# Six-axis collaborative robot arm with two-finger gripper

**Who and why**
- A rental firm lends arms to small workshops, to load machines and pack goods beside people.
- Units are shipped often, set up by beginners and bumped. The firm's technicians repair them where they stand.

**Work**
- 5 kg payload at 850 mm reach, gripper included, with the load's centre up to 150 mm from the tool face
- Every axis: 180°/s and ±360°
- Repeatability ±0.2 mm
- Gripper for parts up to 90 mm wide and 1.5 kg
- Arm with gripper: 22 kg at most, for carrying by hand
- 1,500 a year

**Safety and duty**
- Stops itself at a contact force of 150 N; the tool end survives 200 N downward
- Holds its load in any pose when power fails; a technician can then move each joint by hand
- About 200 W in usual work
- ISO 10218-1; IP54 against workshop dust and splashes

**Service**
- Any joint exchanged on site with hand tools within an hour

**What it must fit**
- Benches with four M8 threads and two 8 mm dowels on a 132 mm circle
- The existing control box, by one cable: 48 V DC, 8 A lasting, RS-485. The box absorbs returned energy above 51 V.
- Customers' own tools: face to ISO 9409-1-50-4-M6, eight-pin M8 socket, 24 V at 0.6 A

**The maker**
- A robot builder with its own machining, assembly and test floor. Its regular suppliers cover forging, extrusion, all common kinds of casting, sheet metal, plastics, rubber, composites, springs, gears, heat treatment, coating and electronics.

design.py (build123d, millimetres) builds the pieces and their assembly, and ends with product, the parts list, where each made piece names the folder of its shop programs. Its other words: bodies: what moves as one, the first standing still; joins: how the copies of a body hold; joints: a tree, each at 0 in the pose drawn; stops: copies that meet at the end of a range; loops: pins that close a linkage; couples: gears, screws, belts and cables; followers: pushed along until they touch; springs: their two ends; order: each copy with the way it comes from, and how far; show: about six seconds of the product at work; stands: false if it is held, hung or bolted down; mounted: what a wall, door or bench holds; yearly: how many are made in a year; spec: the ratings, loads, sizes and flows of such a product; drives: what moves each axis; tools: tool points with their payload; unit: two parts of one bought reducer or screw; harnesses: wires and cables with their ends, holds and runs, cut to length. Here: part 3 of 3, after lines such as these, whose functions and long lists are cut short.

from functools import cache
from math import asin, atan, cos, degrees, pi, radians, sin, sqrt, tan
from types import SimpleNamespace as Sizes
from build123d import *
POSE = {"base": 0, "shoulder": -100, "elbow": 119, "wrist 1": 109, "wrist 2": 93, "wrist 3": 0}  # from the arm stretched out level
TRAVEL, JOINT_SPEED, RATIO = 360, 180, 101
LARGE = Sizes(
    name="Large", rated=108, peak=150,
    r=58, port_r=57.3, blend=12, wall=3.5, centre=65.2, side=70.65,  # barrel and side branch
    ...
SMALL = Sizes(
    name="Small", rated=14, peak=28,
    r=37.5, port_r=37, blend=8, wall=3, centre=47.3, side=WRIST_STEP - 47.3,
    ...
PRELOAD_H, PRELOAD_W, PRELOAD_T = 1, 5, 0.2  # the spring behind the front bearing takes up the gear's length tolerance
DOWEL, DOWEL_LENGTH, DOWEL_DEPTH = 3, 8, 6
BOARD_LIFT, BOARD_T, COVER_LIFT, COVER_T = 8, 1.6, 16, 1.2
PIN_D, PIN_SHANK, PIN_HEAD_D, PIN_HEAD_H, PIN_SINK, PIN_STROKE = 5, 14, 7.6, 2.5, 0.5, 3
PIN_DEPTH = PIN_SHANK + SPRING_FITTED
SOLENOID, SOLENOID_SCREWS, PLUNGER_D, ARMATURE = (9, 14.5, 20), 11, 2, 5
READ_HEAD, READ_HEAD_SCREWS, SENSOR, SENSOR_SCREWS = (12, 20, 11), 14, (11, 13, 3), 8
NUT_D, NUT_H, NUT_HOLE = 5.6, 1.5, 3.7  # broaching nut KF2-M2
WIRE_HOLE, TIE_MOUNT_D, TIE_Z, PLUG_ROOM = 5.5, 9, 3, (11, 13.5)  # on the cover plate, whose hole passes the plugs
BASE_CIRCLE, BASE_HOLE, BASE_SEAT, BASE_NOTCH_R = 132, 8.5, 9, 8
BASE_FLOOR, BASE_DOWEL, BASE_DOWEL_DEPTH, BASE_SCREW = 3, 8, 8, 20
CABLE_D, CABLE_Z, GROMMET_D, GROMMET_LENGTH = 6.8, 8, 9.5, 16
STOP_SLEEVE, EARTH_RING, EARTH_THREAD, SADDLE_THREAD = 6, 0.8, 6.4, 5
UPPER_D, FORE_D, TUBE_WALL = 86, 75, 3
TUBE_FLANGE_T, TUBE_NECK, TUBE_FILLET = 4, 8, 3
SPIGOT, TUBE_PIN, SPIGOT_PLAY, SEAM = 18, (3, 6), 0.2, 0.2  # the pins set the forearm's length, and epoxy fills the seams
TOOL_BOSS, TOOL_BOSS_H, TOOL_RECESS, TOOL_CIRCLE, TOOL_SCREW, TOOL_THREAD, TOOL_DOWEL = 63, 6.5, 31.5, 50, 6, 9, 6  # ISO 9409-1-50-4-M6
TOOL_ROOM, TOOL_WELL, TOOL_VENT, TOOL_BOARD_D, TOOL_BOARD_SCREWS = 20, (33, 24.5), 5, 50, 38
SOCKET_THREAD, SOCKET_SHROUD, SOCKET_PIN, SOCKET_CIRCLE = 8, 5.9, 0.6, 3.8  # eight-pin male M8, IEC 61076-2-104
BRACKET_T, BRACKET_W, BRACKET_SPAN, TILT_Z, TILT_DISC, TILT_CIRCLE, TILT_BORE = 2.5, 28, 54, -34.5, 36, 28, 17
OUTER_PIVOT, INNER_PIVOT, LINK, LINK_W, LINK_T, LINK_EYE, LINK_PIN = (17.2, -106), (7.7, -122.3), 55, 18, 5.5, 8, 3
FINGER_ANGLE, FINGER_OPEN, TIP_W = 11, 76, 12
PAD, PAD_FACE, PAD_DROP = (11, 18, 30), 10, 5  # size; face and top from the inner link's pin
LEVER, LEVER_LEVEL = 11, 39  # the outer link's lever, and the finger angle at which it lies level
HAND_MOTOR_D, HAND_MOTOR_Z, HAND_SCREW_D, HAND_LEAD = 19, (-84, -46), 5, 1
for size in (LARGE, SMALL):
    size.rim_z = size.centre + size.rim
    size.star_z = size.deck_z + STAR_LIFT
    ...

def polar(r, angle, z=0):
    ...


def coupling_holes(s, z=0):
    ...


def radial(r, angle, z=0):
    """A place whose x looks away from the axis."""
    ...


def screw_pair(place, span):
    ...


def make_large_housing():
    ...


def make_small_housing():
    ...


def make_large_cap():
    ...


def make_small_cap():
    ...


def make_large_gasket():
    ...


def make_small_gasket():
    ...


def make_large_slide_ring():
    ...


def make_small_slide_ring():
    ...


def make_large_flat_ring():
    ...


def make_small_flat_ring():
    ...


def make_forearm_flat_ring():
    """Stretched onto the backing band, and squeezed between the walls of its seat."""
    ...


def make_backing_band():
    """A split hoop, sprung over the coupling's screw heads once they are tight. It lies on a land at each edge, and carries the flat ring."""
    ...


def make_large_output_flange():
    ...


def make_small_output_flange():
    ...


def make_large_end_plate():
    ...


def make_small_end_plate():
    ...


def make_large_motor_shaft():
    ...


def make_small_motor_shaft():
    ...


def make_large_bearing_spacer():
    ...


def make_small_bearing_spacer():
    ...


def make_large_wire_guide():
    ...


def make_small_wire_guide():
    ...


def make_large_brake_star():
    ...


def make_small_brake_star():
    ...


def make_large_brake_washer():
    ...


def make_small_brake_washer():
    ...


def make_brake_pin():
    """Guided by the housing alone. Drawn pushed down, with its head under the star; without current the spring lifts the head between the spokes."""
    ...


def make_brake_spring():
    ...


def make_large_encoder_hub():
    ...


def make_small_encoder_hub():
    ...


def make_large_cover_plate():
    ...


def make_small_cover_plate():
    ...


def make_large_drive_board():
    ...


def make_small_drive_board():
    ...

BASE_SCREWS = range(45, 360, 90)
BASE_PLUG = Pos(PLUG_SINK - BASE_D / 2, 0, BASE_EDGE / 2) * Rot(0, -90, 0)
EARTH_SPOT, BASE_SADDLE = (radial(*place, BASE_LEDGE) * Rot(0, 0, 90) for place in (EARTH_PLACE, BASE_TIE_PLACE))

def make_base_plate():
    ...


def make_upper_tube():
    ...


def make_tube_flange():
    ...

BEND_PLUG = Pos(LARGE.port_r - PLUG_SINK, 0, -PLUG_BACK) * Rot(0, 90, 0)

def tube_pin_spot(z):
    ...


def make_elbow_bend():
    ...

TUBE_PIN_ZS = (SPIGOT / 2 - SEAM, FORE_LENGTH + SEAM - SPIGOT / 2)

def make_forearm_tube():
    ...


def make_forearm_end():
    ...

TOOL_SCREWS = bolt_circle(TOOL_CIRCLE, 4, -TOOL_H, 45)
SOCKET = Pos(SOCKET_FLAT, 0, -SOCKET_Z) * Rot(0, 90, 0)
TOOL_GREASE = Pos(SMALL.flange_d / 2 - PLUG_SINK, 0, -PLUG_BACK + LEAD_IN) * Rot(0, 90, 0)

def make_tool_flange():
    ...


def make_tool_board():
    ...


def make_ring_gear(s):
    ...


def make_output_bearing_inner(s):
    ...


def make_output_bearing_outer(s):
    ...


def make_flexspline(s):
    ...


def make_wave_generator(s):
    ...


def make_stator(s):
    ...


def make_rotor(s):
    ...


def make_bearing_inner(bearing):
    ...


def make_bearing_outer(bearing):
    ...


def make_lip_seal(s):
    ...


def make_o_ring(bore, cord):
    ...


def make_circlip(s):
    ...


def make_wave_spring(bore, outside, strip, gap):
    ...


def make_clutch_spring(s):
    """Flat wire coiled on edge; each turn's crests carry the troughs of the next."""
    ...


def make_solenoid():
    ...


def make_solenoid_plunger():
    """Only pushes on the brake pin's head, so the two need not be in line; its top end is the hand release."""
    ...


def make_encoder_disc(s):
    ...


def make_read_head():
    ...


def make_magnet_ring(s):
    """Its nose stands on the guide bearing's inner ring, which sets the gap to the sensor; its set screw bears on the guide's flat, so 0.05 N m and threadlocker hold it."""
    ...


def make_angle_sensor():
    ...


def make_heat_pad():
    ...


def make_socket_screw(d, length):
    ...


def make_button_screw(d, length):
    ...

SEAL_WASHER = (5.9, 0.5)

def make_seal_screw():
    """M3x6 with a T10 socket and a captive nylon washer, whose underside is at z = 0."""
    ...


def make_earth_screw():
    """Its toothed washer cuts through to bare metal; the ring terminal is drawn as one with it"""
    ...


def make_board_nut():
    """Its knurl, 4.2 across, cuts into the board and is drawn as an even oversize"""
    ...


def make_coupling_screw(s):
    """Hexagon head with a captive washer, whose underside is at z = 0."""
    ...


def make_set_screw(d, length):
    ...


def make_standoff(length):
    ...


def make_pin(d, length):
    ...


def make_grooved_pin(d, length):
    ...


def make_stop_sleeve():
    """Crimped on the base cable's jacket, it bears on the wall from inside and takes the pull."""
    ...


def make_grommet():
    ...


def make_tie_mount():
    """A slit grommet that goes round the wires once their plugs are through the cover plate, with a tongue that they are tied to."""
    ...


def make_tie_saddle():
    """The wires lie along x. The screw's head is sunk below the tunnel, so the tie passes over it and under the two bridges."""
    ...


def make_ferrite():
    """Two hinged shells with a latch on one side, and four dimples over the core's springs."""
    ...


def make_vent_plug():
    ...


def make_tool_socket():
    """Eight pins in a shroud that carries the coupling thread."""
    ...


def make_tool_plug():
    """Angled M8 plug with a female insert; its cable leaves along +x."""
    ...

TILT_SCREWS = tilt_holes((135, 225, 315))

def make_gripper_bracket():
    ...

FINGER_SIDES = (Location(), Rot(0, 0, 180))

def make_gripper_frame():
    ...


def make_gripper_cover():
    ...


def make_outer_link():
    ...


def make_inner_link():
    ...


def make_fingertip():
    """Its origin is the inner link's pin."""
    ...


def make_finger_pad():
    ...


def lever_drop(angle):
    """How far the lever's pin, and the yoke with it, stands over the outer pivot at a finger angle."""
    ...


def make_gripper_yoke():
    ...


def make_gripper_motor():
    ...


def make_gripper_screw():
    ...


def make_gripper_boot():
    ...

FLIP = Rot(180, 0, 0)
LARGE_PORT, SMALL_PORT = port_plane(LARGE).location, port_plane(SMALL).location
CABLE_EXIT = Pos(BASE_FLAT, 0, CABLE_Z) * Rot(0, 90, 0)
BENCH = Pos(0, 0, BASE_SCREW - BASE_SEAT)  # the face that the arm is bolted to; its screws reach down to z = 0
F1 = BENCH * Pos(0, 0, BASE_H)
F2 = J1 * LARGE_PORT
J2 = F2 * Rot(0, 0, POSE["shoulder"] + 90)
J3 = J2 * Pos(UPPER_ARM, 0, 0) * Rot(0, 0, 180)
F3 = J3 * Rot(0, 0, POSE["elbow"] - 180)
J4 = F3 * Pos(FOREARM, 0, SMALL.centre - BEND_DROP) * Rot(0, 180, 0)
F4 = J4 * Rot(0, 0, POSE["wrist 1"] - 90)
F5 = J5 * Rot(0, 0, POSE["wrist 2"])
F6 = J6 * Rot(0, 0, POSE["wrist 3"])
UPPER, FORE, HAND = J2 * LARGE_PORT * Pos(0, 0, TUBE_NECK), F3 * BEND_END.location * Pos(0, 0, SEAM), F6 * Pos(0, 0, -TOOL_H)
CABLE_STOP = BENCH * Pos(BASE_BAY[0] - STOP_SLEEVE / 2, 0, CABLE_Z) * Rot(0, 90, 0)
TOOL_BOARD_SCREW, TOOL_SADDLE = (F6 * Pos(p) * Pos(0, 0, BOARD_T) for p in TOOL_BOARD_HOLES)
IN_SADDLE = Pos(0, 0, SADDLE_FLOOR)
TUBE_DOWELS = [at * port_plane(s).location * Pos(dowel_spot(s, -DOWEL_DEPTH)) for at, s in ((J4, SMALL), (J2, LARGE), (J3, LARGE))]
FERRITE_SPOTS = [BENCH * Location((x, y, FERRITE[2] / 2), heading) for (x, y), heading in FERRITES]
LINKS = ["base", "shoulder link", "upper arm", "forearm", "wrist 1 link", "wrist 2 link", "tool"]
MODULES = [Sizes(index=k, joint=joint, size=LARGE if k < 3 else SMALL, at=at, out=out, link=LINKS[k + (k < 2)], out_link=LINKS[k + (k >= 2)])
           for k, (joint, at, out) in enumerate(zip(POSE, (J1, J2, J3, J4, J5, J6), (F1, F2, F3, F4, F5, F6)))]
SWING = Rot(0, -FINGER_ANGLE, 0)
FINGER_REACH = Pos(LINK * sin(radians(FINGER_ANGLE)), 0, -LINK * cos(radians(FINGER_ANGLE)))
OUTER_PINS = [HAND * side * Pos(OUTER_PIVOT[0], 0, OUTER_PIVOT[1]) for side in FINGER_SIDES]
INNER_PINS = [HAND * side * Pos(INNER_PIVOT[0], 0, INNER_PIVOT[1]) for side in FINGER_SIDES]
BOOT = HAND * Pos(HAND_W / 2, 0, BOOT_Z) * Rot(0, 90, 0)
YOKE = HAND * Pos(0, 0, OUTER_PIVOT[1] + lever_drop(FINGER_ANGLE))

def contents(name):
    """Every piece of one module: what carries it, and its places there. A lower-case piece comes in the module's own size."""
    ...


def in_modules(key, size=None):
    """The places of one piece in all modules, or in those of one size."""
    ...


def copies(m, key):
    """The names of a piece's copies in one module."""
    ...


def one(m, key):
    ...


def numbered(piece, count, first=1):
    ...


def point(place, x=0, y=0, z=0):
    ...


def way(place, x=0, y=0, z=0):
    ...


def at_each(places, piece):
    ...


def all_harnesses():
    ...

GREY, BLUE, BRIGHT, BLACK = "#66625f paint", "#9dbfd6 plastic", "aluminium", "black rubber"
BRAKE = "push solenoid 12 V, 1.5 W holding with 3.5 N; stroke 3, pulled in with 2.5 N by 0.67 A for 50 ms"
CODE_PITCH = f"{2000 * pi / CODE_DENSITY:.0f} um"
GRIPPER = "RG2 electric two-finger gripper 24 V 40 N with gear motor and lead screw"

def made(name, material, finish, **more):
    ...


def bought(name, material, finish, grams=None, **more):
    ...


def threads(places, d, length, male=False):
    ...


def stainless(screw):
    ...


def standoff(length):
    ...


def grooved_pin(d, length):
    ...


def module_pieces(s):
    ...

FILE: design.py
def all_pieces():
    seal_screw = bought("Torx screw ISO 14579 M3x6 A2 with captive nylon sealing washer", "stainless steel 304", "stainless steel", threads=threads([Pos()], 3, 6 - SEAL_WASHER[1], True))
    return {
        **module_pieces(LARGE), **module_pieces(SMALL),
        **made("Base plate", "aluminium 6061-T6", BRIGHT), **made("Upper tube", "aluminium 6061-T6", BRIGHT), **made("Tube flange", "aluminium 6061-T6", BRIGHT),
        **made("Elbow bend", "aluminium A356", GREY), **made("Forearm tube", "aluminium 6061-T6", BRIGHT), **made("Forearm end", "aluminium 6061-T6", BRIGHT),
        **made("Tool flange", "aluminium 6061-T6", BRIGHT), **made("Tool board", "FR4", "green"), **made("Brake spring", "spring steel", "steel"),
        **made("Brake pin", "alloy steel 42CrMo4", "steel"), **made("Forearm flat ring", "rubber NBR", BLACK), **made("Backing band", "stainless spring steel 301", "stainless steel", flexible=True),
        "Base screw": stainless(f"ISO4762 M8x{BASE_SCREW}"), "Tube screw": stainless("ISO4762 M4x12"), "Bracket screw": stainless("ISO7380 M6x10"), "Tilt screw": stainless("ISO7380 M3x8"),
        "Cap screw": seal_screw, "Grease plug": seal_screw,
        "Board screw": {"bought": "ISO4762 M2x5"}, "Head screw": {"bought": "ISO4762 M2x14"}, "Sensor screw": {"bought": "ISO4762 M2x4"}, "Tool board screw": {"bought": "ISO7380 M2.5x8"},
        "Saddle screw": {"bought": "ISO7380 M2.5x5"}, "Hub screw": {"bought": "ISO4026 M3x4"}, "Magnet screw": {"bought": "ISO4026 M2x3"},
        "Guide dowel": grooved_pin(DOWEL, DOWEL_LENGTH), "Tube pin": grooved_pin(*TUBE_PIN), "Tool dowel": {"bought": "ISO2338 6x10"},
        "Earth screw": bought("earthing screw M4x6 with captive toothed washer", "steel", "zinc steel", threads=threads([Pos()], 4, 6 - EARTH_RING, True)),
        "Board nut": bought("broaching nut KF2-M2", "steel", "tin", threads=threads([(0, 0, NUT_H)], 2, 2 * NUT_H)),
        "Board standoff": standoff(BOARD_LIFT), "Cover standoff": standoff(COVER_LIFT), "Short cap standoff": standoff(6), "Middle cap standoff": standoff(8), "Long cap standoff": standoff(16),
        "Brake solenoid": bought(BRAKE, "steel", "zinc steel", 12, threads=threads([p * FLIP for p in screw_pair(Pos(), SOLENOID_SCREWS)], 2, 4)),
        "Solenoid plunger": bought(BRAKE, "steel", "steel", 1.5),
        "Heat pad": bought("self-adhesive insulating thermal gap pad 18x6x1, 5 W/mK", "silicone", "#8fa3b8 plastic"),
        "Read head": bought(f"optical encoder read head with index, for a line pitch of {CODE_PITCH}, 3.3 V", "PC", "#5a4038 plastic", 3),
        "Angle sensor": bought("magnetic absolute encoder head 3.3 V, SSI", "PC", "black plastic", 1, threads=threads(screw_pair(Pos(2, 0, 0), SENSOR_SCREWS), 2, SENSOR[2])),
        "Cable grommet": bought(f"sealing grommet for {CABLE_D} cable", "rubber EPDM", BLACK),
        "Stop sleeve": bought(f"crimp stop sleeve for {CABLE_D} cable", "brass", "nickel"),
        "Tie mount": bought(f"slit grommet with cable tie mount, hole {TIE_MOUNT_D}, 90 Shore A", "rubber EPDM", BLACK),
        "Tie saddle": bought("screw-on cable tie saddle, recessed for an M2.5 button head", "PA6", "white plastic"),
        "Ferrite": bought(f"clip-on ferrite for {CABLE_D} cable", "PA6", "#e6ddcb plastic", 60),
        "Vent plug": bought("barbed blanking plug for the leak-test hole, 5", "silicone", "white plastic"),
        "Tool socket": bought("M8 8-pin male panel socket 30 V 1.5 A with leads", "brass", "nickel", 5, inside="black plastic",
                              threads=threads([Pos()], SOCKET_THREAD, 7, True) + threads([(0, 0, 8)], SOCKET_THREAD, 6, True)),
        "Tool plug": bought("M8 8-pin female angled cable plug", "PA6", "#3f6b35 plastic", 8, threads=threads([Pos(0, 0, 2) * FLIP], SOCKET_THREAD, 6)),  # its coupling nut is drawn as one with it
        "Gripper bracket": bought("RG2 tilting bracket ISO 9409-1-50-4-M6", "stainless steel 304", "stainless steel", 125),
        "Gripper frame": bought(GRIPPER, "aluminium", BRIGHT, 290, threads=threads([p * Pos(0, 0, -BRACKET_T) for p in TILT_SCREWS], 3, 7)),
        "Gripper cover": bought(GRIPPER, "aluminium", "#b9bcbc paint", 75), "Gripper motor": bought(GRIPPER, "steel", "steel", 70),
        "Gripper lead screw": bought(GRIPPER, "steel", "steel", 7), "Gripper yoke": bought(GRIPPER, "brass", "brass", 16), "Gripper boot": bought(GRIPPER, "PA6", "black plastic", 2),
        "Outer link": bought(GRIPPER, "aluminium", BRIGHT, 14), "Inner link": bought(GRIPPER, "aluminium", BRIGHT, 13),
        "Fingertip": bought(GRIPPER, "aluminium", BRIGHT, 11), "Finger pad": bought(GRIPPER, "rubber EPDM", BLACK, 7),
    }


# ================================================================ bodies, joins and joints
FINGERS = ("rear", "front")


def all_bodies():
    bodies = {
        "base": ["Base plate-1"], "shoulder link": [],
        "upper arm": ["Upper tube-1", *numbered("Tube flange", 2), *numbered("Tube screw", 20), *numbered("Guide dowel", 2, 8)],
        "forearm": ["Elbow bend-1", "Grease plug-7", "Forearm tube-1", "Forearm end-1", *numbered("Tube pin", 2), "Backing band-1", "Forearm flat ring-1", "Guide dowel-7", *numbered("Small coupling screw", 8, 25)],
        "wrist 1 link": [], "wrist 2 link": [],
        "tool": ["Tool flange-1", "Tool board-1", *numbered("Tool board screw", 2), "Tool socket-1", "Tool plug-1", "Vent plug-1", "Tool dowel-1", "Gripper bracket-1", *numbered("Bracket screw", 4),
                 "Grease plug-8", "Tie saddle-8", *numbered("Tilt screw", 6), "Gripper frame-1", *numbered("Gripper cover", 2), "Gripper motor-1", "Gripper boot-1"],
        "yoke": ["Gripper yoke-1"], "gripper screw": ["Gripper lead screw-1"],
    }
    for k, side in enumerate(FINGERS, 1):
        bodies |= {f"{side} outer link": [f"Outer link-{k}"], f"{side} inner link": [f"Inner link-{k}"], f"{side} fingertip": [f"Fingertip-{k}", f"Finger pad-{k}"]}
    for m in MODULES:
        for key, (carrier, _) in contents(m.size.name).items():
            bodies.setdefault({"housing": m.link, "output": m.out_link, "rotor": f"{m.joint} rotor", "pin": f"{m.joint} brake", "plunger": f"{m.joint} plunger"}[carrier], []).extend(copies(m, key))
    return bodies


def all_joins():
    """Round seats are bonded with retaining compound. Screws and standoffs go in with threadlocker, or with a nylon patch where they touch plastics."""
    joins = [["Tube flange-1", "Upper tube-1", "weld"], ["Tube flange-2", "Upper tube-1", "weld"], ["Forearm tube-1", "Elbow bend-1", "glue"], ["Forearm end-1", "Forearm tube-1", "glue"],
             ["Tube pin-1", "Forearm tube-1", "press"], ["Tube pin-2", "Forearm tube-1", "press"], ["Guide dowel-7", "Small housing-1", "press"],
             ["Guide dowel-8", "Large housing-2", "press"], ["Guide dowel-9", "Large housing-3", "press"],
             ["Cable grommet-1", "Base plate-1", "press"], ["Vent plug-1", "Tool flange-1", "press"],
             ["Tool dowel-1", "Tool flange-1", "press"]]  # the dowel is m6 in H7, a light drive fit
    for m, seat in zip(MODULES, COUPLED):
        joins += [[one(m, a), one(m, b), how] for a, b, how in (
            ("stator", "housing", "glue"), ("rotor", "motor shaft", "glue"), ("wave generator", "motor shaft", "press"), ("rear bearing outer", "end plate", "glue"),
            ("lip seal", "end plate", "press"), ("wire guide", "output flange", "glue"), ("guide bearing outer", "encoder hub", "glue"), ("encoder disc", "encoder hub", "glue"),
            ("Tie mount", "cover plate", "press"), ("gasket", "cap", "glue"))]
        joins += [[nut, one(m, "drive board"), "press"] for nut in copies(m, "Board nut")] + [[pad, one(m, "housing"), "glue"] for pad in copies(m, "Heat pad")]
        joins += [[ring, one(m, "motor shaft"), "press"] for ring in copies(m, "bearing inner")]
        joins += [[one(m, "Guide dowel"), seat, "press"]]
    return joins


COUPLED = ["Base plate-1", "Large housing-1", "Elbow bend-1", "Small housing-2", "Small housing-3", "Tool flange-1"]  # what each output flange is screwed to
FINGER_SHUT = degrees(asin((PAD_FACE - INNER_PIVOT[0]) / LINK))
GRIP = [round(lever_drop(FINGER_ANGLE) - lever_drop(angle), 2) for angle in (FINGER_SHUT, FINGER_OPEN)]


def hinge(name, on, moves, place, axis=(0, 0, 1), **more):
    return {"name": name, "type": "hinge", "on": on, "moves": moves, "at": point(place), "axis": way(place, *axis), **more}


def all_joints():
    """Each module has its full two turns; the controller keeps the arm off itself and the bench. The brakes are drawn released."""
    joints = [hinge(m.joint, LINKS[m.index], LINKS[m.index + 1], m.at * Pos(0, 0, m.size.spline_z), range=[-TRAVEL - POSE[m.joint], TRAVEL - POSE[m.joint]]) for m in MODULES]
    joints += [hinge(f"{m.joint} rotor", m.link, f"{m.joint} rotor", m.at * Pos(0, 0, m.size.rear_z)) for m in MODULES]
    joints += [hinge(f"{m.joint} {part}", m.link, f"{m.joint} {part}", m.at * radial(*m.size.pin, z), type="slide", range=[0, PIN_STROKE])
               for m in MODULES for part, z in (("plunger", m.size.parts_z), ("brake", m.size.deck_z))]
    joints += [hinge("grip", "tool", "yoke", YOKE, (0, 0, -1), type="slide", range=GRIP), hinge("gripper screw", "tool", "gripper screw", HAND * Pos(0, 0, HAND_MOTOR_Z[0]))]
    for side, outer, inner in zip(FINGERS, OUTER_PINS, INNER_PINS):
        joints += [hinge(f"{side} outer link", "tool", f"{side} outer link", outer, (0, -1, 0)), hinge(f"{side} inner link", "tool", f"{side} inner link", inner, (0, -1, 0)),
                   hinge(f"{side} fingertip", f"{side} outer link", f"{side} fingertip", outer * FINGER_REACH, (0, 1, 0))]
    return joints


def finger_loops():
    lever = Pos(-LEVER * cos(radians(LEVER_LEVEL - FINGER_ANGLE)), 0, lever_drop(FINGER_ANGLE))
    return [loop for side, outer, inner in zip(FINGERS, OUTER_PINS, INNER_PINS) for loop in (
        {"type": "slot", "between": ["yoke", f"{side} outer link"], "at": point(outer * lever), "axis": way(outer, y=1), "along": way(outer, x=1)},
        {"between": [f"{side} fingertip", f"{side} inner link"], "at": point(inner * FINGER_REACH), "axis": way(inner, y=1)})]


# ================================================================ order of assembly
def put(names, place, travel, towards=(0, 0, 1), **more):
    """A step that brings its pieces in along a place's z: from above, or from below if the travel is negative."""
    return {"put": [names] if isinstance(names, str) else names, "from": way(place, *(v * (1 if travel > 0 else -1) for v in towards)), "travel": abs(travel), **more}


def group(name, first, *steps):
    return {"group": name, "steps": [{"put": [first]}, *steps]}


def twisted_on(name, face, s, sense):
    """Through the keyholes, then a twist: sense is 1 where the flange comes to the screws, -1 where the screws come to the flange."""
    return put(name, face, 30 * sense, turn={"at": point(face), "axis": way(face, z=1), "angle": -s.twist * sense})


def preset_screws(m):
    """They stand a turn loose until the coupling is twisted home, and are tightened from the side with the slide ring pushed back, before the flat ring is seated"""
    return [put(copies(m, "Guide dowel"), m.out, 15), put(copies(m, "coupling screw"), m.out, 20)]


def seated(ring):
    """A closed rubber band: it waits stretched on the barrel, and is rolled into its gap once the coupling is tight."""
    return {"put": [ring], "in_place": "opened"}


def closed(m):
    return [seated(one(m, "flat ring")), put(one(m, "Tie mount"), m.at, 15)]


def tube_screws(face, first):
    """Each half of the ring comes in from its own side of the tube."""
    return [{"put": numbered("Tube screw", 5, first + 5 * k), "path": [way(face, z=20), way(face, y=side * UPPER_D)]} for k, side in enumerate((1, -1))]


def module_steps(m, *last):
    s, name = m.size, m.joint

    def fit(key, travel):
        return put(copies(m, key), m.at, travel)

    (front, rear), (clips, washers) = copies(m, "bearing inner"), (copies(m, "circlip"), copies(m, "brake washer"))
    clutch = [clips[0], washers[0], one(m, "wave spring"), washers[1], one(m, "brake star"), washers[2], clips[1]]
    gear = [one(m, key) for key in ("flexspline", "output bearing outer", "output bearing inner", "ring gear", "wave generator")]
    return [
        group(f"{name} cartridge", one(m, "end plate"), put([one(m, "rear bearing outer"), rear], m.at, -30), fit("lip seal", -30), fit("motor shaft", -90), fit("bearing spacer", 60),
              fit("rotor", 60), fit("plate O-ring", -50), put(gear, m.at, -60), put([one(m, "front bearing outer"), front], m.at, -30)),
        group(f"{name} flange", one(m, "output flange"), fit("wire guide", -120), fit("bearing spring", 120), fit("flange O-ring", 120)),
        group(f"{name} board", one(m, "drive board"), fit("Board nut", -15), put([one(m, "Brake solenoid"), one(m, "Solenoid plunger")], m.at, 40), fit("Board screw", -15)),
        group(f"{name} hub", one(m, "encoder hub"), put([one(m, "guide bearing outer"), one(m, "guide bearing inner")], m.at, 15), fit("encoder disc", 15)),
        group(f"{name} cover", one(m, "cover plate"), fit("Angle sensor", -15), fit("Sensor screw", 15)),
        group(f"{name} cap", one(m, "cap"), fit("gasket", -50)),
        group(f"{name} module", one(m, "housing"), fit("stator", -90), put(f"@{name} cartridge", m.at, -110), fit("gear screw", -60), fit("slide ring", -30),
              put(f"@{name} flange", m.at, -120), fit("flange screw", -40), *(put(one(m, key), m.at, 40, (1, 0, 0)) for key in ("Tie saddle", "Saddle screw")),
              *(put(copy, m.at, 60) for copy in clutch), fit("Brake spring", 70), fit("Brake pin", 70), fit("Board standoff", 60), *([fit("Heat pad", 60)] if s.heat_pads else []),
              put(f"@{name} board", m.at, 70), fit("Cover standoff", 50), put(f"@{name} hub", m.at, 60), put(one(m, "Hub screw"), m.at, 8, polar(1, s.hub_angle)),
              fit("magnet ring", 40), put(one(m, "Magnet screw"), m.out, 8, polar(1, s.magnet_angle)),
              {"put": copies(m, "Read head"), "path": [way(m.at, *polar(4.5, s.head_angle)), way(m.at, z=40)]}, fit("Head screw", 30), put(f"@{name} cover", m.at, 40),
              put([c for key in ("Short", "Middle", "Long") for c in copies(m, f"{key} cap standoff")], m.at, 30), fit("Grease plug", 15), *last),
    ]

def assembly_order():
    base, shoulder, elbow, wrist_1, wrist_2, wrist_3 = MODULES
    hand = ["Gripper frame-1", "Gripper motor-1", "Gripper lead screw-1", "Gripper yoke-1", "Gripper boot-1", *(c for p in ("Gripper cover", "Outer link", "Inner link", "Fingertip", "Finger pad") for c in numbered(p, 2))]
    return [
        *module_steps(base, *preset_screws(shoulder)), *module_steps(shoulder, put("Guide dowel-8", J2 * LARGE_PORT, 15)), *module_steps(elbow, put("Guide dowel-9", J3 * LARGE_PORT, 15)),
        *module_steps(wrist_1, put("Guide dowel-7", J4 * SMALL_PORT, 15), put(numbered("Small coupling screw", 8, 25), J4 * SMALL_PORT, 20)),
        *module_steps(wrist_2, *preset_screws(wrist_1)), *module_steps(wrist_3, *preset_screws(wrist_2)),
        group("upper tube", "Upper tube-1", put("Tube flange-1", UPPER, -30), put("Tube flange-2", UPPER, 30)),
        group("forearm tube", "Elbow bend-1", put("Forearm tube-1", FORE, 40), put("Forearm end-1", FORE, 40), put(numbered("Tube pin", 2), FORE, 15, (1, 0, 0)),
              put("Grease plug-7", F3 * BEND_PLUG, 12), *preset_screws(elbow)),
        group("tool flange", "Tool flange-1", put("Tool board-1", F6, 40), put("Tie saddle-8", F6, 40), put(numbered("Tool board screw", 2), F6, 40), put("Tool socket-1", F6 * SOCKET, 20),
              put("Vent plug-1", F6, -20), put("Grease plug-8", F6 * TOOL_GREASE, 12), *preset_screws(wrist_3)),
        {"put": ["Base plate-1"]}, put(numbered("Base screw", 4), F1, 40), put("Grease plug-9", BASE_PLUG, 12), put("Tie saddle-7", F1, 40), put("Saddle screw-7", F1, 40),
        put("Cable grommet-1", CABLE_EXIT, 30), put("Stop sleeve-1", F1, 40), put(numbered("Ferrite", 2), F1, 40), put("Earth screw-1", F1, 40), *preset_screws(base),
        twisted_on("@base module", F1, LARGE, 1), *closed(base), twisted_on("@shoulder module", F2, LARGE, 1), *closed(shoulder),
        put("@upper tube", UPPER, 30), *tube_screws(J2 * LARGE_PORT, 1), put("@elbow module", UPPER, 30), *tube_screws(J3 * LARGE_PORT, 11),
        twisted_on("@forearm tube", F3, LARGE, -1), twisted_on("@wrist 1 module", J4 * SMALL_PORT, SMALL, -1), *closed(elbow),
        {"put": ["Backing band-1"], "in_place": "opened"}, seated("Forearm flat ring-1"),
        twisted_on("@wrist 2 module", F4, SMALL, -1), *closed(wrist_1), twisted_on("@wrist 3 module", F5, SMALL, -1), *closed(wrist_2), twisted_on("@tool flange", F6, SMALL, -1), *closed(wrist_3),
        *(put(names, m.at, 60) for m in MODULES for names in (f"@{m.joint} cap", copies(m, "Cap screw"))),
        put("Tool dowel-1", HAND, -20), put("Gripper bracket-1", HAND, -20), put(numbered("Bracket screw", 4), HAND, -20), put(hand, HAND, -70),
        put(numbered("Tilt screw", 3), HAND, 15, (1, 0, 0)), put(numbered("Tilt screw", 3, 4), HAND, -15, (1, 0, 0)), put("Tool plug-1", F6 * SOCKET, 15),
    ]


def pose_move(base, shoulder, elbow, wrist_2, wrist_3, grip, seconds):
    """Wrist 1 makes up for shoulder and elbow, so the gripper keeps pointing down."""
    return {"move": {"base": base, "shoulder": shoulder, "elbow": elbow, "wrist 1": shoulder + elbow, "wrist 2": wrist_2, "wrist 3": wrist_3, "grip": grip}, "seconds": seconds}


if __name__ == "__main__":
    assembly = Compound(children=[
        BENCH * make_base_plate(),  # Base plate-1
        *at_each([BENCH * radial(BASE_CIRCLE / 2, a, BASE_SEAT) for a in BASE_SCREWS], make_socket_screw(8, BASE_SCREW)),  # Base screw
        BENCH * CABLE_EXIT * make_grommet(),  # Cable grommet-1
        CABLE_STOP * make_stop_sleeve(),  # Stop sleeve-1
        BENCH * EARTH_SPOT * make_earth_screw(),  # Earth screw-1
        *at_each(FERRITE_SPOTS, make_ferrite()),  # Ferrite
        *at_each(in_modules("housing", LARGE), make_large_housing()),  # Large housing
        *at_each(in_modules("cap", LARGE), make_large_cap()),  # Large cap
        *at_each(in_modules("gasket", LARGE), make_large_gasket()),  # Large gasket
        *at_each(in_modules("slide ring", LARGE), make_large_slide_ring()),  # Large slide ring
        *at_each(in_modules("flat ring", LARGE), make_large_flat_ring()),  # Large flat ring
        *at_each(in_modules("output flange", LARGE), make_large_output_flange()),  # Large output flange
        *at_each(in_modules("end plate", LARGE), make_large_end_plate()),  # Large end plate
        *at_each(in_modules("motor shaft", LARGE), make_large_motor_shaft()),  # Large motor shaft
        *at_each(in_modules("bearing spacer", LARGE), make_large_bearing_spacer()),  # Large bearing spacer
        *at_each(in_modules("wire guide", LARGE), make_large_wire_guide()),  # Large wire guide
        *at_each(in_modules("brake star", LARGE), make_large_brake_star()),  # Large brake star
        *at_each(in_modules("encoder hub", LARGE), make_large_encoder_hub()),  # Large encoder hub
        *at_each(in_modules("cover plate", LARGE), make_large_cover_plate()),  # Large cover plate
        *at_each(in_modules("drive board", LARGE), make_large_drive_board()),  # Large drive board
        *at_each(in_modules("ring gear", LARGE), make_ring_gear(LARGE)),  # Large ring gear
        *at_each(in_modules("output bearing inner", LARGE), make_output_bearing_inner(LARGE)),  # Large output bearing inner
        *at_each(in_modules("output bearing outer", LARGE), make_output_bearing_outer(LARGE)),  # Large output bearing outer
        *at_each(in_modules("flexspline", LARGE), make_flexspline(LARGE)),  # Large flexspline
        *at_each(in_modules("wave generator", LARGE), make_wave_generator(LARGE)),  # Large wave generator
        *at_each(in_modules("stator", LARGE), make_stator(LARGE)),  # Large stator
        *at_each(in_modules("rotor", LARGE), make_rotor(LARGE)),  # Large rotor
        *at_each(in_modules("bearing inner", LARGE), make_bearing_inner(LARGE.bearing)),  # Large bearing inner
        *at_each(in_modules("front bearing outer", LARGE), make_bearing_outer(LARGE.bearing)),  # Large front bearing outer
        *at_each(in_modules("rear bearing outer", LARGE), make_bearing_outer(LARGE.bearing)),  # Large rear bearing outer
        *at_each(in_modules("lip seal", LARGE), make_lip_seal(LARGE)),  # Large lip seal
        *at_each(in_modules("plate O-ring", LARGE), make_o_ring(LARGE.plate_seal, LARGE.cord)),  # Large plate O-ring
        *at_each(in_modules("flange O-ring", LARGE), make_o_ring(LARGE.ring_seal, LARGE.cord)),  # Large flange O-ring
        *at_each(in_modules("circlip", LARGE), make_circlip(LARGE)),  # Large circlip
        *at_each(in_modules("brake washer", LARGE), make_large_brake_washer()),  # Large brake washer
        *at_each(in_modules("wave spring", LARGE), make_clutch_spring(LARGE)),  # Large wave spring
        *at_each(in_modules("bearing spring", LARGE), make_wave_spring(LARGE.bearing[1] - PRELOAD_W, LARGE.bearing[1], PRELOAD_T, PRELOAD_H)),  # Large bearing spring
        *at_each(in_modules("guide bearing inner", LARGE), make_bearing_inner(LARGE.steady)),  # Large guide bearing inner
        *at_each(in_modules("guide bearing outer", LARGE), make_bearing_outer(LARGE.steady)),  # Large guide bearing outer
        *at_each(in_modules("encoder disc", LARGE), make_encoder_disc(LARGE)),  # Large encoder disc
        *at_each(in_modules("magnet ring", LARGE), make_magnet_ring(LARGE)),  # Large magnet ring
        *at_each(in_modules("gear screw", LARGE), make_socket_screw(LARGE.screw, LARGE.gear_screw)),  # Large gear screw
        *at_each(in_modules("flange screw", LARGE), make_socket_screw(LARGE.screw, LARGE.ring_screw)),  # Large flange screw
        *at_each(in_modules("coupling screw", LARGE), make_coupling_screw(LARGE)),  # Large coupling screw
        *at_each(in_modules("housing", SMALL), make_small_housing()),  # Small housing
        *at_each(in_modules("cap", SMALL), make_small_cap()),  # Small cap
        *at_each(in_modules("gasket", SMALL), make_small_gasket()),  # Small gasket
        *at_each(in_modules("slide ring", SMALL), make_small_slide_ring()),  # Small slide ring
        *at_each(in_modules("flat ring", SMALL), make_small_flat_ring()),  # Small flat ring
        *at_each(in_modules("output flange", SMALL), make_small_output_flange()),  # Small output flange
        *at_each(in_modules("end plate", SMALL), make_small_end_plate()),  # Small end plate
        *at_each(in_modules("motor shaft", SMALL), make_small_motor_shaft()),  # Small motor shaft
        *at_each(in_modules("bearing spacer", SMALL), make_small_bearing_spacer()),  # Small bearing spacer
        *at_each(in_modules("wire guide", SMALL), make_small_wire_guide()),  # Small wire guide
        *at_each(in_modules("brake star", SMALL), make_small_brake_star()),  # Small brake star
        *at_each(in_modules("encoder hub", SMALL), make_small_encoder_hub()),  # Small encoder hub
        *at_each(in_modules("cover plate", SMALL), make_small_cover_plate()),  # Small cover plate
        *at_each(in_modules("drive board", SMALL), make_small_drive_board()),  # Small drive board
        *at_each(in_modules("ring gear", SMALL), make_ring_gear(SMALL)),  # Small ring gear
        *at_each(in_modules("output bearing inner", SMALL), make_output_bearing_inner(SMALL)),  # Small output bearing inner
        *at_each(in_modules("output bearing outer", SMALL), make_output_bearing_outer(SMALL)),  # Small output bearing outer
        *at_each(in_modules("flexspline", SMALL), make_flexspline(SMALL)),  # Small flexspline
        *at_each(in_modules("wave generator", SMALL), make_wave_generator(SMALL)),  # Small wave generator
        *at_each(in_modules("stator", SMALL), make_stator(SMALL)),  # Small stator
        *at_each(in_modules("rotor", SMALL), make_rotor(SMALL)),  # Small rotor
        *at_each(in_modules("bearing inner", SMALL), make_bearing_inner(SMALL.bearing)),  # Small bearing inner
        *at_each(in_modules("front bearing outer", SMALL), make_bearing_outer(SMALL.bearing)),  # Small front bearing outer
        *at_each(in_modules("rear bearing outer", SMALL), make_bearing_outer(SMALL.bearing)),  # Small rear bearing outer
        *at_each(in_modules("lip seal", SMALL), make_lip_seal(SMALL)),  # Small lip seal
        *at_each(in_modules("plate O-ring", SMALL), make_o_ring(SMALL.plate_seal, SMALL.cord)),  # Small plate O-ring
        *at_each(in_modules("flange O-ring", SMALL), make_o_ring(SMALL.ring_seal, SMALL.cord)),  # Small flange O-ring
        *at_each(in_modules("circlip", SMALL), make_circlip(SMALL)),  # Small circlip
        *at_each(in_modules("brake washer", SMALL), make_small_brake_washer()),  # Small brake washer
        *at_each(in_modules("wave spring", SMALL), make_clutch_spring(SMALL)),  # Small wave spring
        *at_each(in_modules("bearing spring", SMALL), make_wave_spring(SMALL.bearing[1] - PRELOAD_W, SMALL.bearing[1], PRELOAD_T, PRELOAD_H)),  # Small bearing spring
        *at_each(in_modules("guide bearing inner", SMALL), make_bearing_inner(SMALL.steady)),  # Small guide bearing inner
        *at_each(in_modules("guide bearing outer", SMALL), make_bearing_outer(SMALL.steady)),  # Small guide bearing outer
        *at_each(in_modules("encoder disc", SMALL), make_encoder_disc(SMALL)),  # Small encoder disc
        *at_each(in_modules("magnet ring", SMALL), make_magnet_ring(SMALL)),  # Small magnet ring
        *at_each(in_modules("gear screw", SMALL), make_socket_screw(SMALL.screw, SMALL.gear_screw)),  # Small gear screw
        *at_each(in_modules("flange screw", SMALL), make_socket_screw(SMALL.screw, SMALL.ring_screw)),  # Small flange screw
        *at_each(in_modules("coupling screw", SMALL), make_coupling_screw(SMALL)),  # Small coupling screw
        *at_each(in_modules("Cap screw"), make_seal_screw()),  # Cap screw
        *at_each([*in_modules("Grease plug"), F3 * BEND_PLUG, F6 * TOOL_GREASE, BENCH * BASE_PLUG], make_seal_screw()),  # Grease plug
        *at_each(in_modules("Board standoff"), make_standoff(BOARD_LIFT)),  # Board standoff
        *at_each(in_modules("Cover standoff"), make_standoff(COVER_LIFT)),  # Cover standoff
        *at_each(in_modules("Short cap standoff"), make_standoff(6)),  # Short cap standoff
        *at_each(in_modules("Middle cap standoff"), make_standoff(8)),  # Middle cap standoff
        *at_each(in_modules("Long cap standoff"), make_standoff(16)),  # Long cap standoff
        *at_each(in_modules("Brake solenoid"), make_solenoid()),  # Brake solenoid
        *at_each(in_modules("Brake pin"), make_brake_pin()),  # Brake pin
        *at_each(in_modules("Solenoid plunger"), make_solenoid_plunger()),  # Solenoid plunger
        *at_each(in_modules("Brake spring"), make_brake_spring()),  # Brake spring
        *at_each(in_modules("Read head"), make_read_head()),  # Read head
        *at_each(in_modules("Board screw"), make_socket_screw(2, 5)),  # Board screw
        *at_each(in_modules("Board nut"), make_board_nut()),  # Board nut
        *at_each(in_modules("Head screw"), make_socket_screw(2, 14)),  # Head screw
        *at_each(in_modules("Heat pad"), make_heat_pad()),  # Heat pad
        *at_each(in_modules("Angle sensor"), make_angle_sensor()),  # Angle sensor
        *at_each(in_modules("Sensor screw"), make_socket_screw(2, 4)),  # Sensor screw
        *at_each(in_modules("Tie mount"), make_tie_mount()),  # Tie mount
        *at_each([*in_modules("Tie saddle"), BENCH * BASE_SADDLE, TOOL_SADDLE], make_tie_saddle()),  # Tie saddle
        *at_each([*in_modules("Saddle screw"), BENCH * BASE_SADDLE * IN_SADDLE], make_button_screw(2.5, 5)),  # Saddle screw
        *at_each(in_modules("Hub screw"), make_set_screw(3, 4)),  # Hub screw
        *at_each(in_modules("Magnet screw"), make_set_screw(2, 3)),  # Magnet screw
        *at_each([*in_modules("Guide dowel"), *TUBE_DOWELS], make_grooved_pin(DOWEL, DOWEL_LENGTH)),  # Guide dowel
        UPPER * make_upper_tube(),  # Upper tube-1
        *at_each([J2 * LARGE_PORT, J3 * LARGE_PORT], make_tube_flange()),  # Tube flange
        *at_each([j * LARGE_PORT * Pos(p) for j in (J2, J3) for p in coupling_holes(LARGE, TUBE_FLANGE_T)], make_socket_screw(4, 12)),  # Tube screw
        F3 * make_elbow_bend(),  # Elbow bend-1
        FORE * make_forearm_tube(),  # Forearm tube-1
        *at_each([FORE * tube_pin_spot(z) * FLIP for z in TUBE_PIN_ZS], make_grooved_pin(*TUBE_PIN)),  # Tube pin
        J4 * SMALL_PORT * make_forearm_end(),  # Forearm end-1
        J4 * SMALL_PORT * make_backing_band(),  # Backing band-1
        J4 * SMALL_PORT * make_forearm_flat_ring(),  # Forearm flat ring-1
        *at_each([J4 * SMALL_PORT * p for p in contents("Small")["coupling screw"][1]], make_coupling_screw(SMALL)),  # Small coupling screw
        F6 * make_tool_flange(),  # Tool flange-1
        F6 * Pos(0, 0, -TOOL_ROOM) * make_tool_board(),  # Tool board-1
        *at_each([TOOL_BOARD_SCREW, TOOL_SADDLE * IN_SADDLE], make_button_screw(2.5, 8)),  # Tool board screw
        F6 * SOCKET * make_tool_socket(),  # Tool socket-1
        F6 * SOCKET * make_tool_plug(),  # Tool plug-1
        HAND * Pos(0, 0, TOOL_BOSS_H) * make_vent_plug(),  # Vent plug-1
        HAND * Pos(TOOL_CIRCLE / 2, 0, TOOL_BOSS_H) * FLIP * make_pin(TOOL_DOWEL, 10),  # Tool dowel-1
        HAND * make_gripper_bracket(),  # Gripper bracket-1
        *at_each([F6 * Pos(p) * Pos(0, 0, -BRACKET_T) * FLIP for p in TOOL_SCREWS], make_button_screw(TOOL_SCREW, 10)),  # Bracket screw
        *at_each([HAND * p for p in TILT_SCREWS], make_button_screw(3, 8)),  # Tilt screw
        HAND * make_gripper_frame(),  # Gripper frame-1
        *at_each([HAND * side for side in FINGER_SIDES], make_gripper_cover()),  # Gripper cover
        HAND * make_gripper_motor(),  # Gripper motor-1
        HAND * make_gripper_screw(),  # Gripper lead screw-1
        YOKE * make_gripper_yoke(),  # Gripper yoke-1
        BOOT * make_gripper_boot(),  # Gripper boot-1
        *at_each([p * SWING for p in OUTER_PINS], make_outer_link()),  # Outer link
        *at_each([p * SWING for p in INNER_PINS], make_inner_link()),  # Inner link
        *at_each([p * FINGER_REACH for p in INNER_PINS], make_fingertip()),  # Fingertip
        *at_each([p * FINGER_REACH for p in INNER_PINS], make_finger_pad()),  # Finger pad
    ])

product = {
    "name": "Six-axis collaborative robot arm, 5 kg, with two-finger gripper",
    "yearly": 1500,
    "pieces": all_pieces(),
    "bodies": all_bodies(),
    "joins": all_joins(),
    "joints": all_joints(),
    "loops": finger_loops(),
    "couples": [*({"follows": f"{m.joint} rotor", "drive": m.joint, "ratio": RATIO if m.index >= 2 else -RATIO, "between": [one(m, "wave generator"), one(m, "ring gear")], "unit": True} for m in MODULES),
                {"follows": "gripper screw", "drive": "grip", "ratio": 360 / HAND_LEAD, "between": ["Gripper lead screw-1", "Gripper yoke-1"], "unit": True}],
    "stops": [{"joint": f"{m.joint} plunger", "at": end, "between": [one(m, "Solenoid plunger"), one(m, "Brake solenoid")]} for m in MODULES for end in (0, PIN_STROKE)],
    "followers": [{"joint": f"{m.joint} brake", "between": [one(m, "Brake pin"), one(m, "Solenoid plunger")], "toward": 1} for m in MODULES],
    "springs": [{"copy": one(m, "Brake spring"), "from": [m.link, point(m.at, *polar(*m.size.pin, m.size.deck_z - PIN_DEPTH))],
                 "to": [f"{m.joint} brake", point(m.at, *polar(*m.size.pin, m.size.deck_z - PIN_SHANK))]} for m in MODULES],
    # Motors give 1.4 and 2.1 N m (large), 0.19 and 0.45 N m (small); times 101 and the gear's 0.77 that is 109 and 163, 14.6 and 35.
    # Rated is the gear's limit for mean torque, 108 and 14; the controller holds the peaks to 150 and 28, within the gear's 157 and 36.
    # A joint's angle is counted from the motor encoder's index, in steps of 0.0009 degrees (wrist 0.0014); the output encoder only tells which motor turn it is, for which 1.7 degrees suffice.
    "drives": [*({"joint": m.joint, "by": [one(m, "stator"), one(m, "rotor")], "rated": m.size.rated, "peak": m.size.peak, "speed": JOINT_SPEED, "brake": True} for m in MODULES),
               {"joint": "grip", "by": ["Gripper motor-1", "Gripper lead screw-1"], "rated": 400, "peak": 450, "speed": 14}],
    "tools": [{"on": "Tool flange-1", "at": point(HAND), "payload_kg": 5}],  # gripper and work together, centred within 150 of the tool face
    # Rails: 48 V by the base cable and on from board to board; the control box cuts it above 8 A lasting, and burns what the motors feed back above 51 V.
    #   The wrist's thinner pair leaves the elbow's board behind a 4 A fuse (J9), and the tool board has a 1 A fuse. The cable's screen and earth core end on the base plate.
    #   Each drive board makes 12 V, 1 A (gate drivers, brake) and 3.3 V, 90 mA (processor, bus, encoders). The tool board makes its own 3.3 V, and 0, 12 or 24 V, 0.6 A for the gripper.
    # Stop: the button has the drives slow the arm, and the box's safety relays then open the 48 V. A coasting motor feeds back 37 V at most; on each board a supervisor
    #   that sees under 40 or over 55.5 V opens a second switch in the solenoid's lead without the processor, and shuts the bridges off, so the brakes fall in at any speed.
    # Each joint: motor on the board's three half bridges (J5), brake solenoid on its low-side switches (J6), motor encoder (J7) and output encoder (J8) on its processor, each by its own leads.
    # The twisted RS-485 pair runs beside the twisted 48 V pair through every joint; the gripper hangs on the tool board by the M8 socket and its own cable.
    "harnesses": all_harnesses(),
    "order": assembly_order(),
    "show": [pose_move(0, 12, -2, 0, 0, 11, 1.2), pose_move(0, 12, -2, 0, 0, 3, 0.5), pose_move(35, -4, -22, 30, 90, 3, 1.3), pose_move(75, 24, -16, 0, 180, 3, 1.3),
             pose_move(75, 24, -16, 0, 180, 11, 0.5), pose_move(0, 0, 0, 0, 0, 0, 1.5)],
    "spec": {"grams": 18400 + 800, "volts": 48, "watts": 200, "ip": 54, "mates": [["Base plate-1", "PCD 132"], ["Tool flange-1", "PCD 50"]],  # grams: the arm and the gripper
             "loads": [{"on": "Tool flange-1", "newtons": 200, "way": [0, 0, -1], "at": point(HAND)}]},  # the payload, and the 150 N at which the arm stops itself
    "stands": False,
    "mounted": ["Base plate-1", *numbered("Base screw", 4)],
}
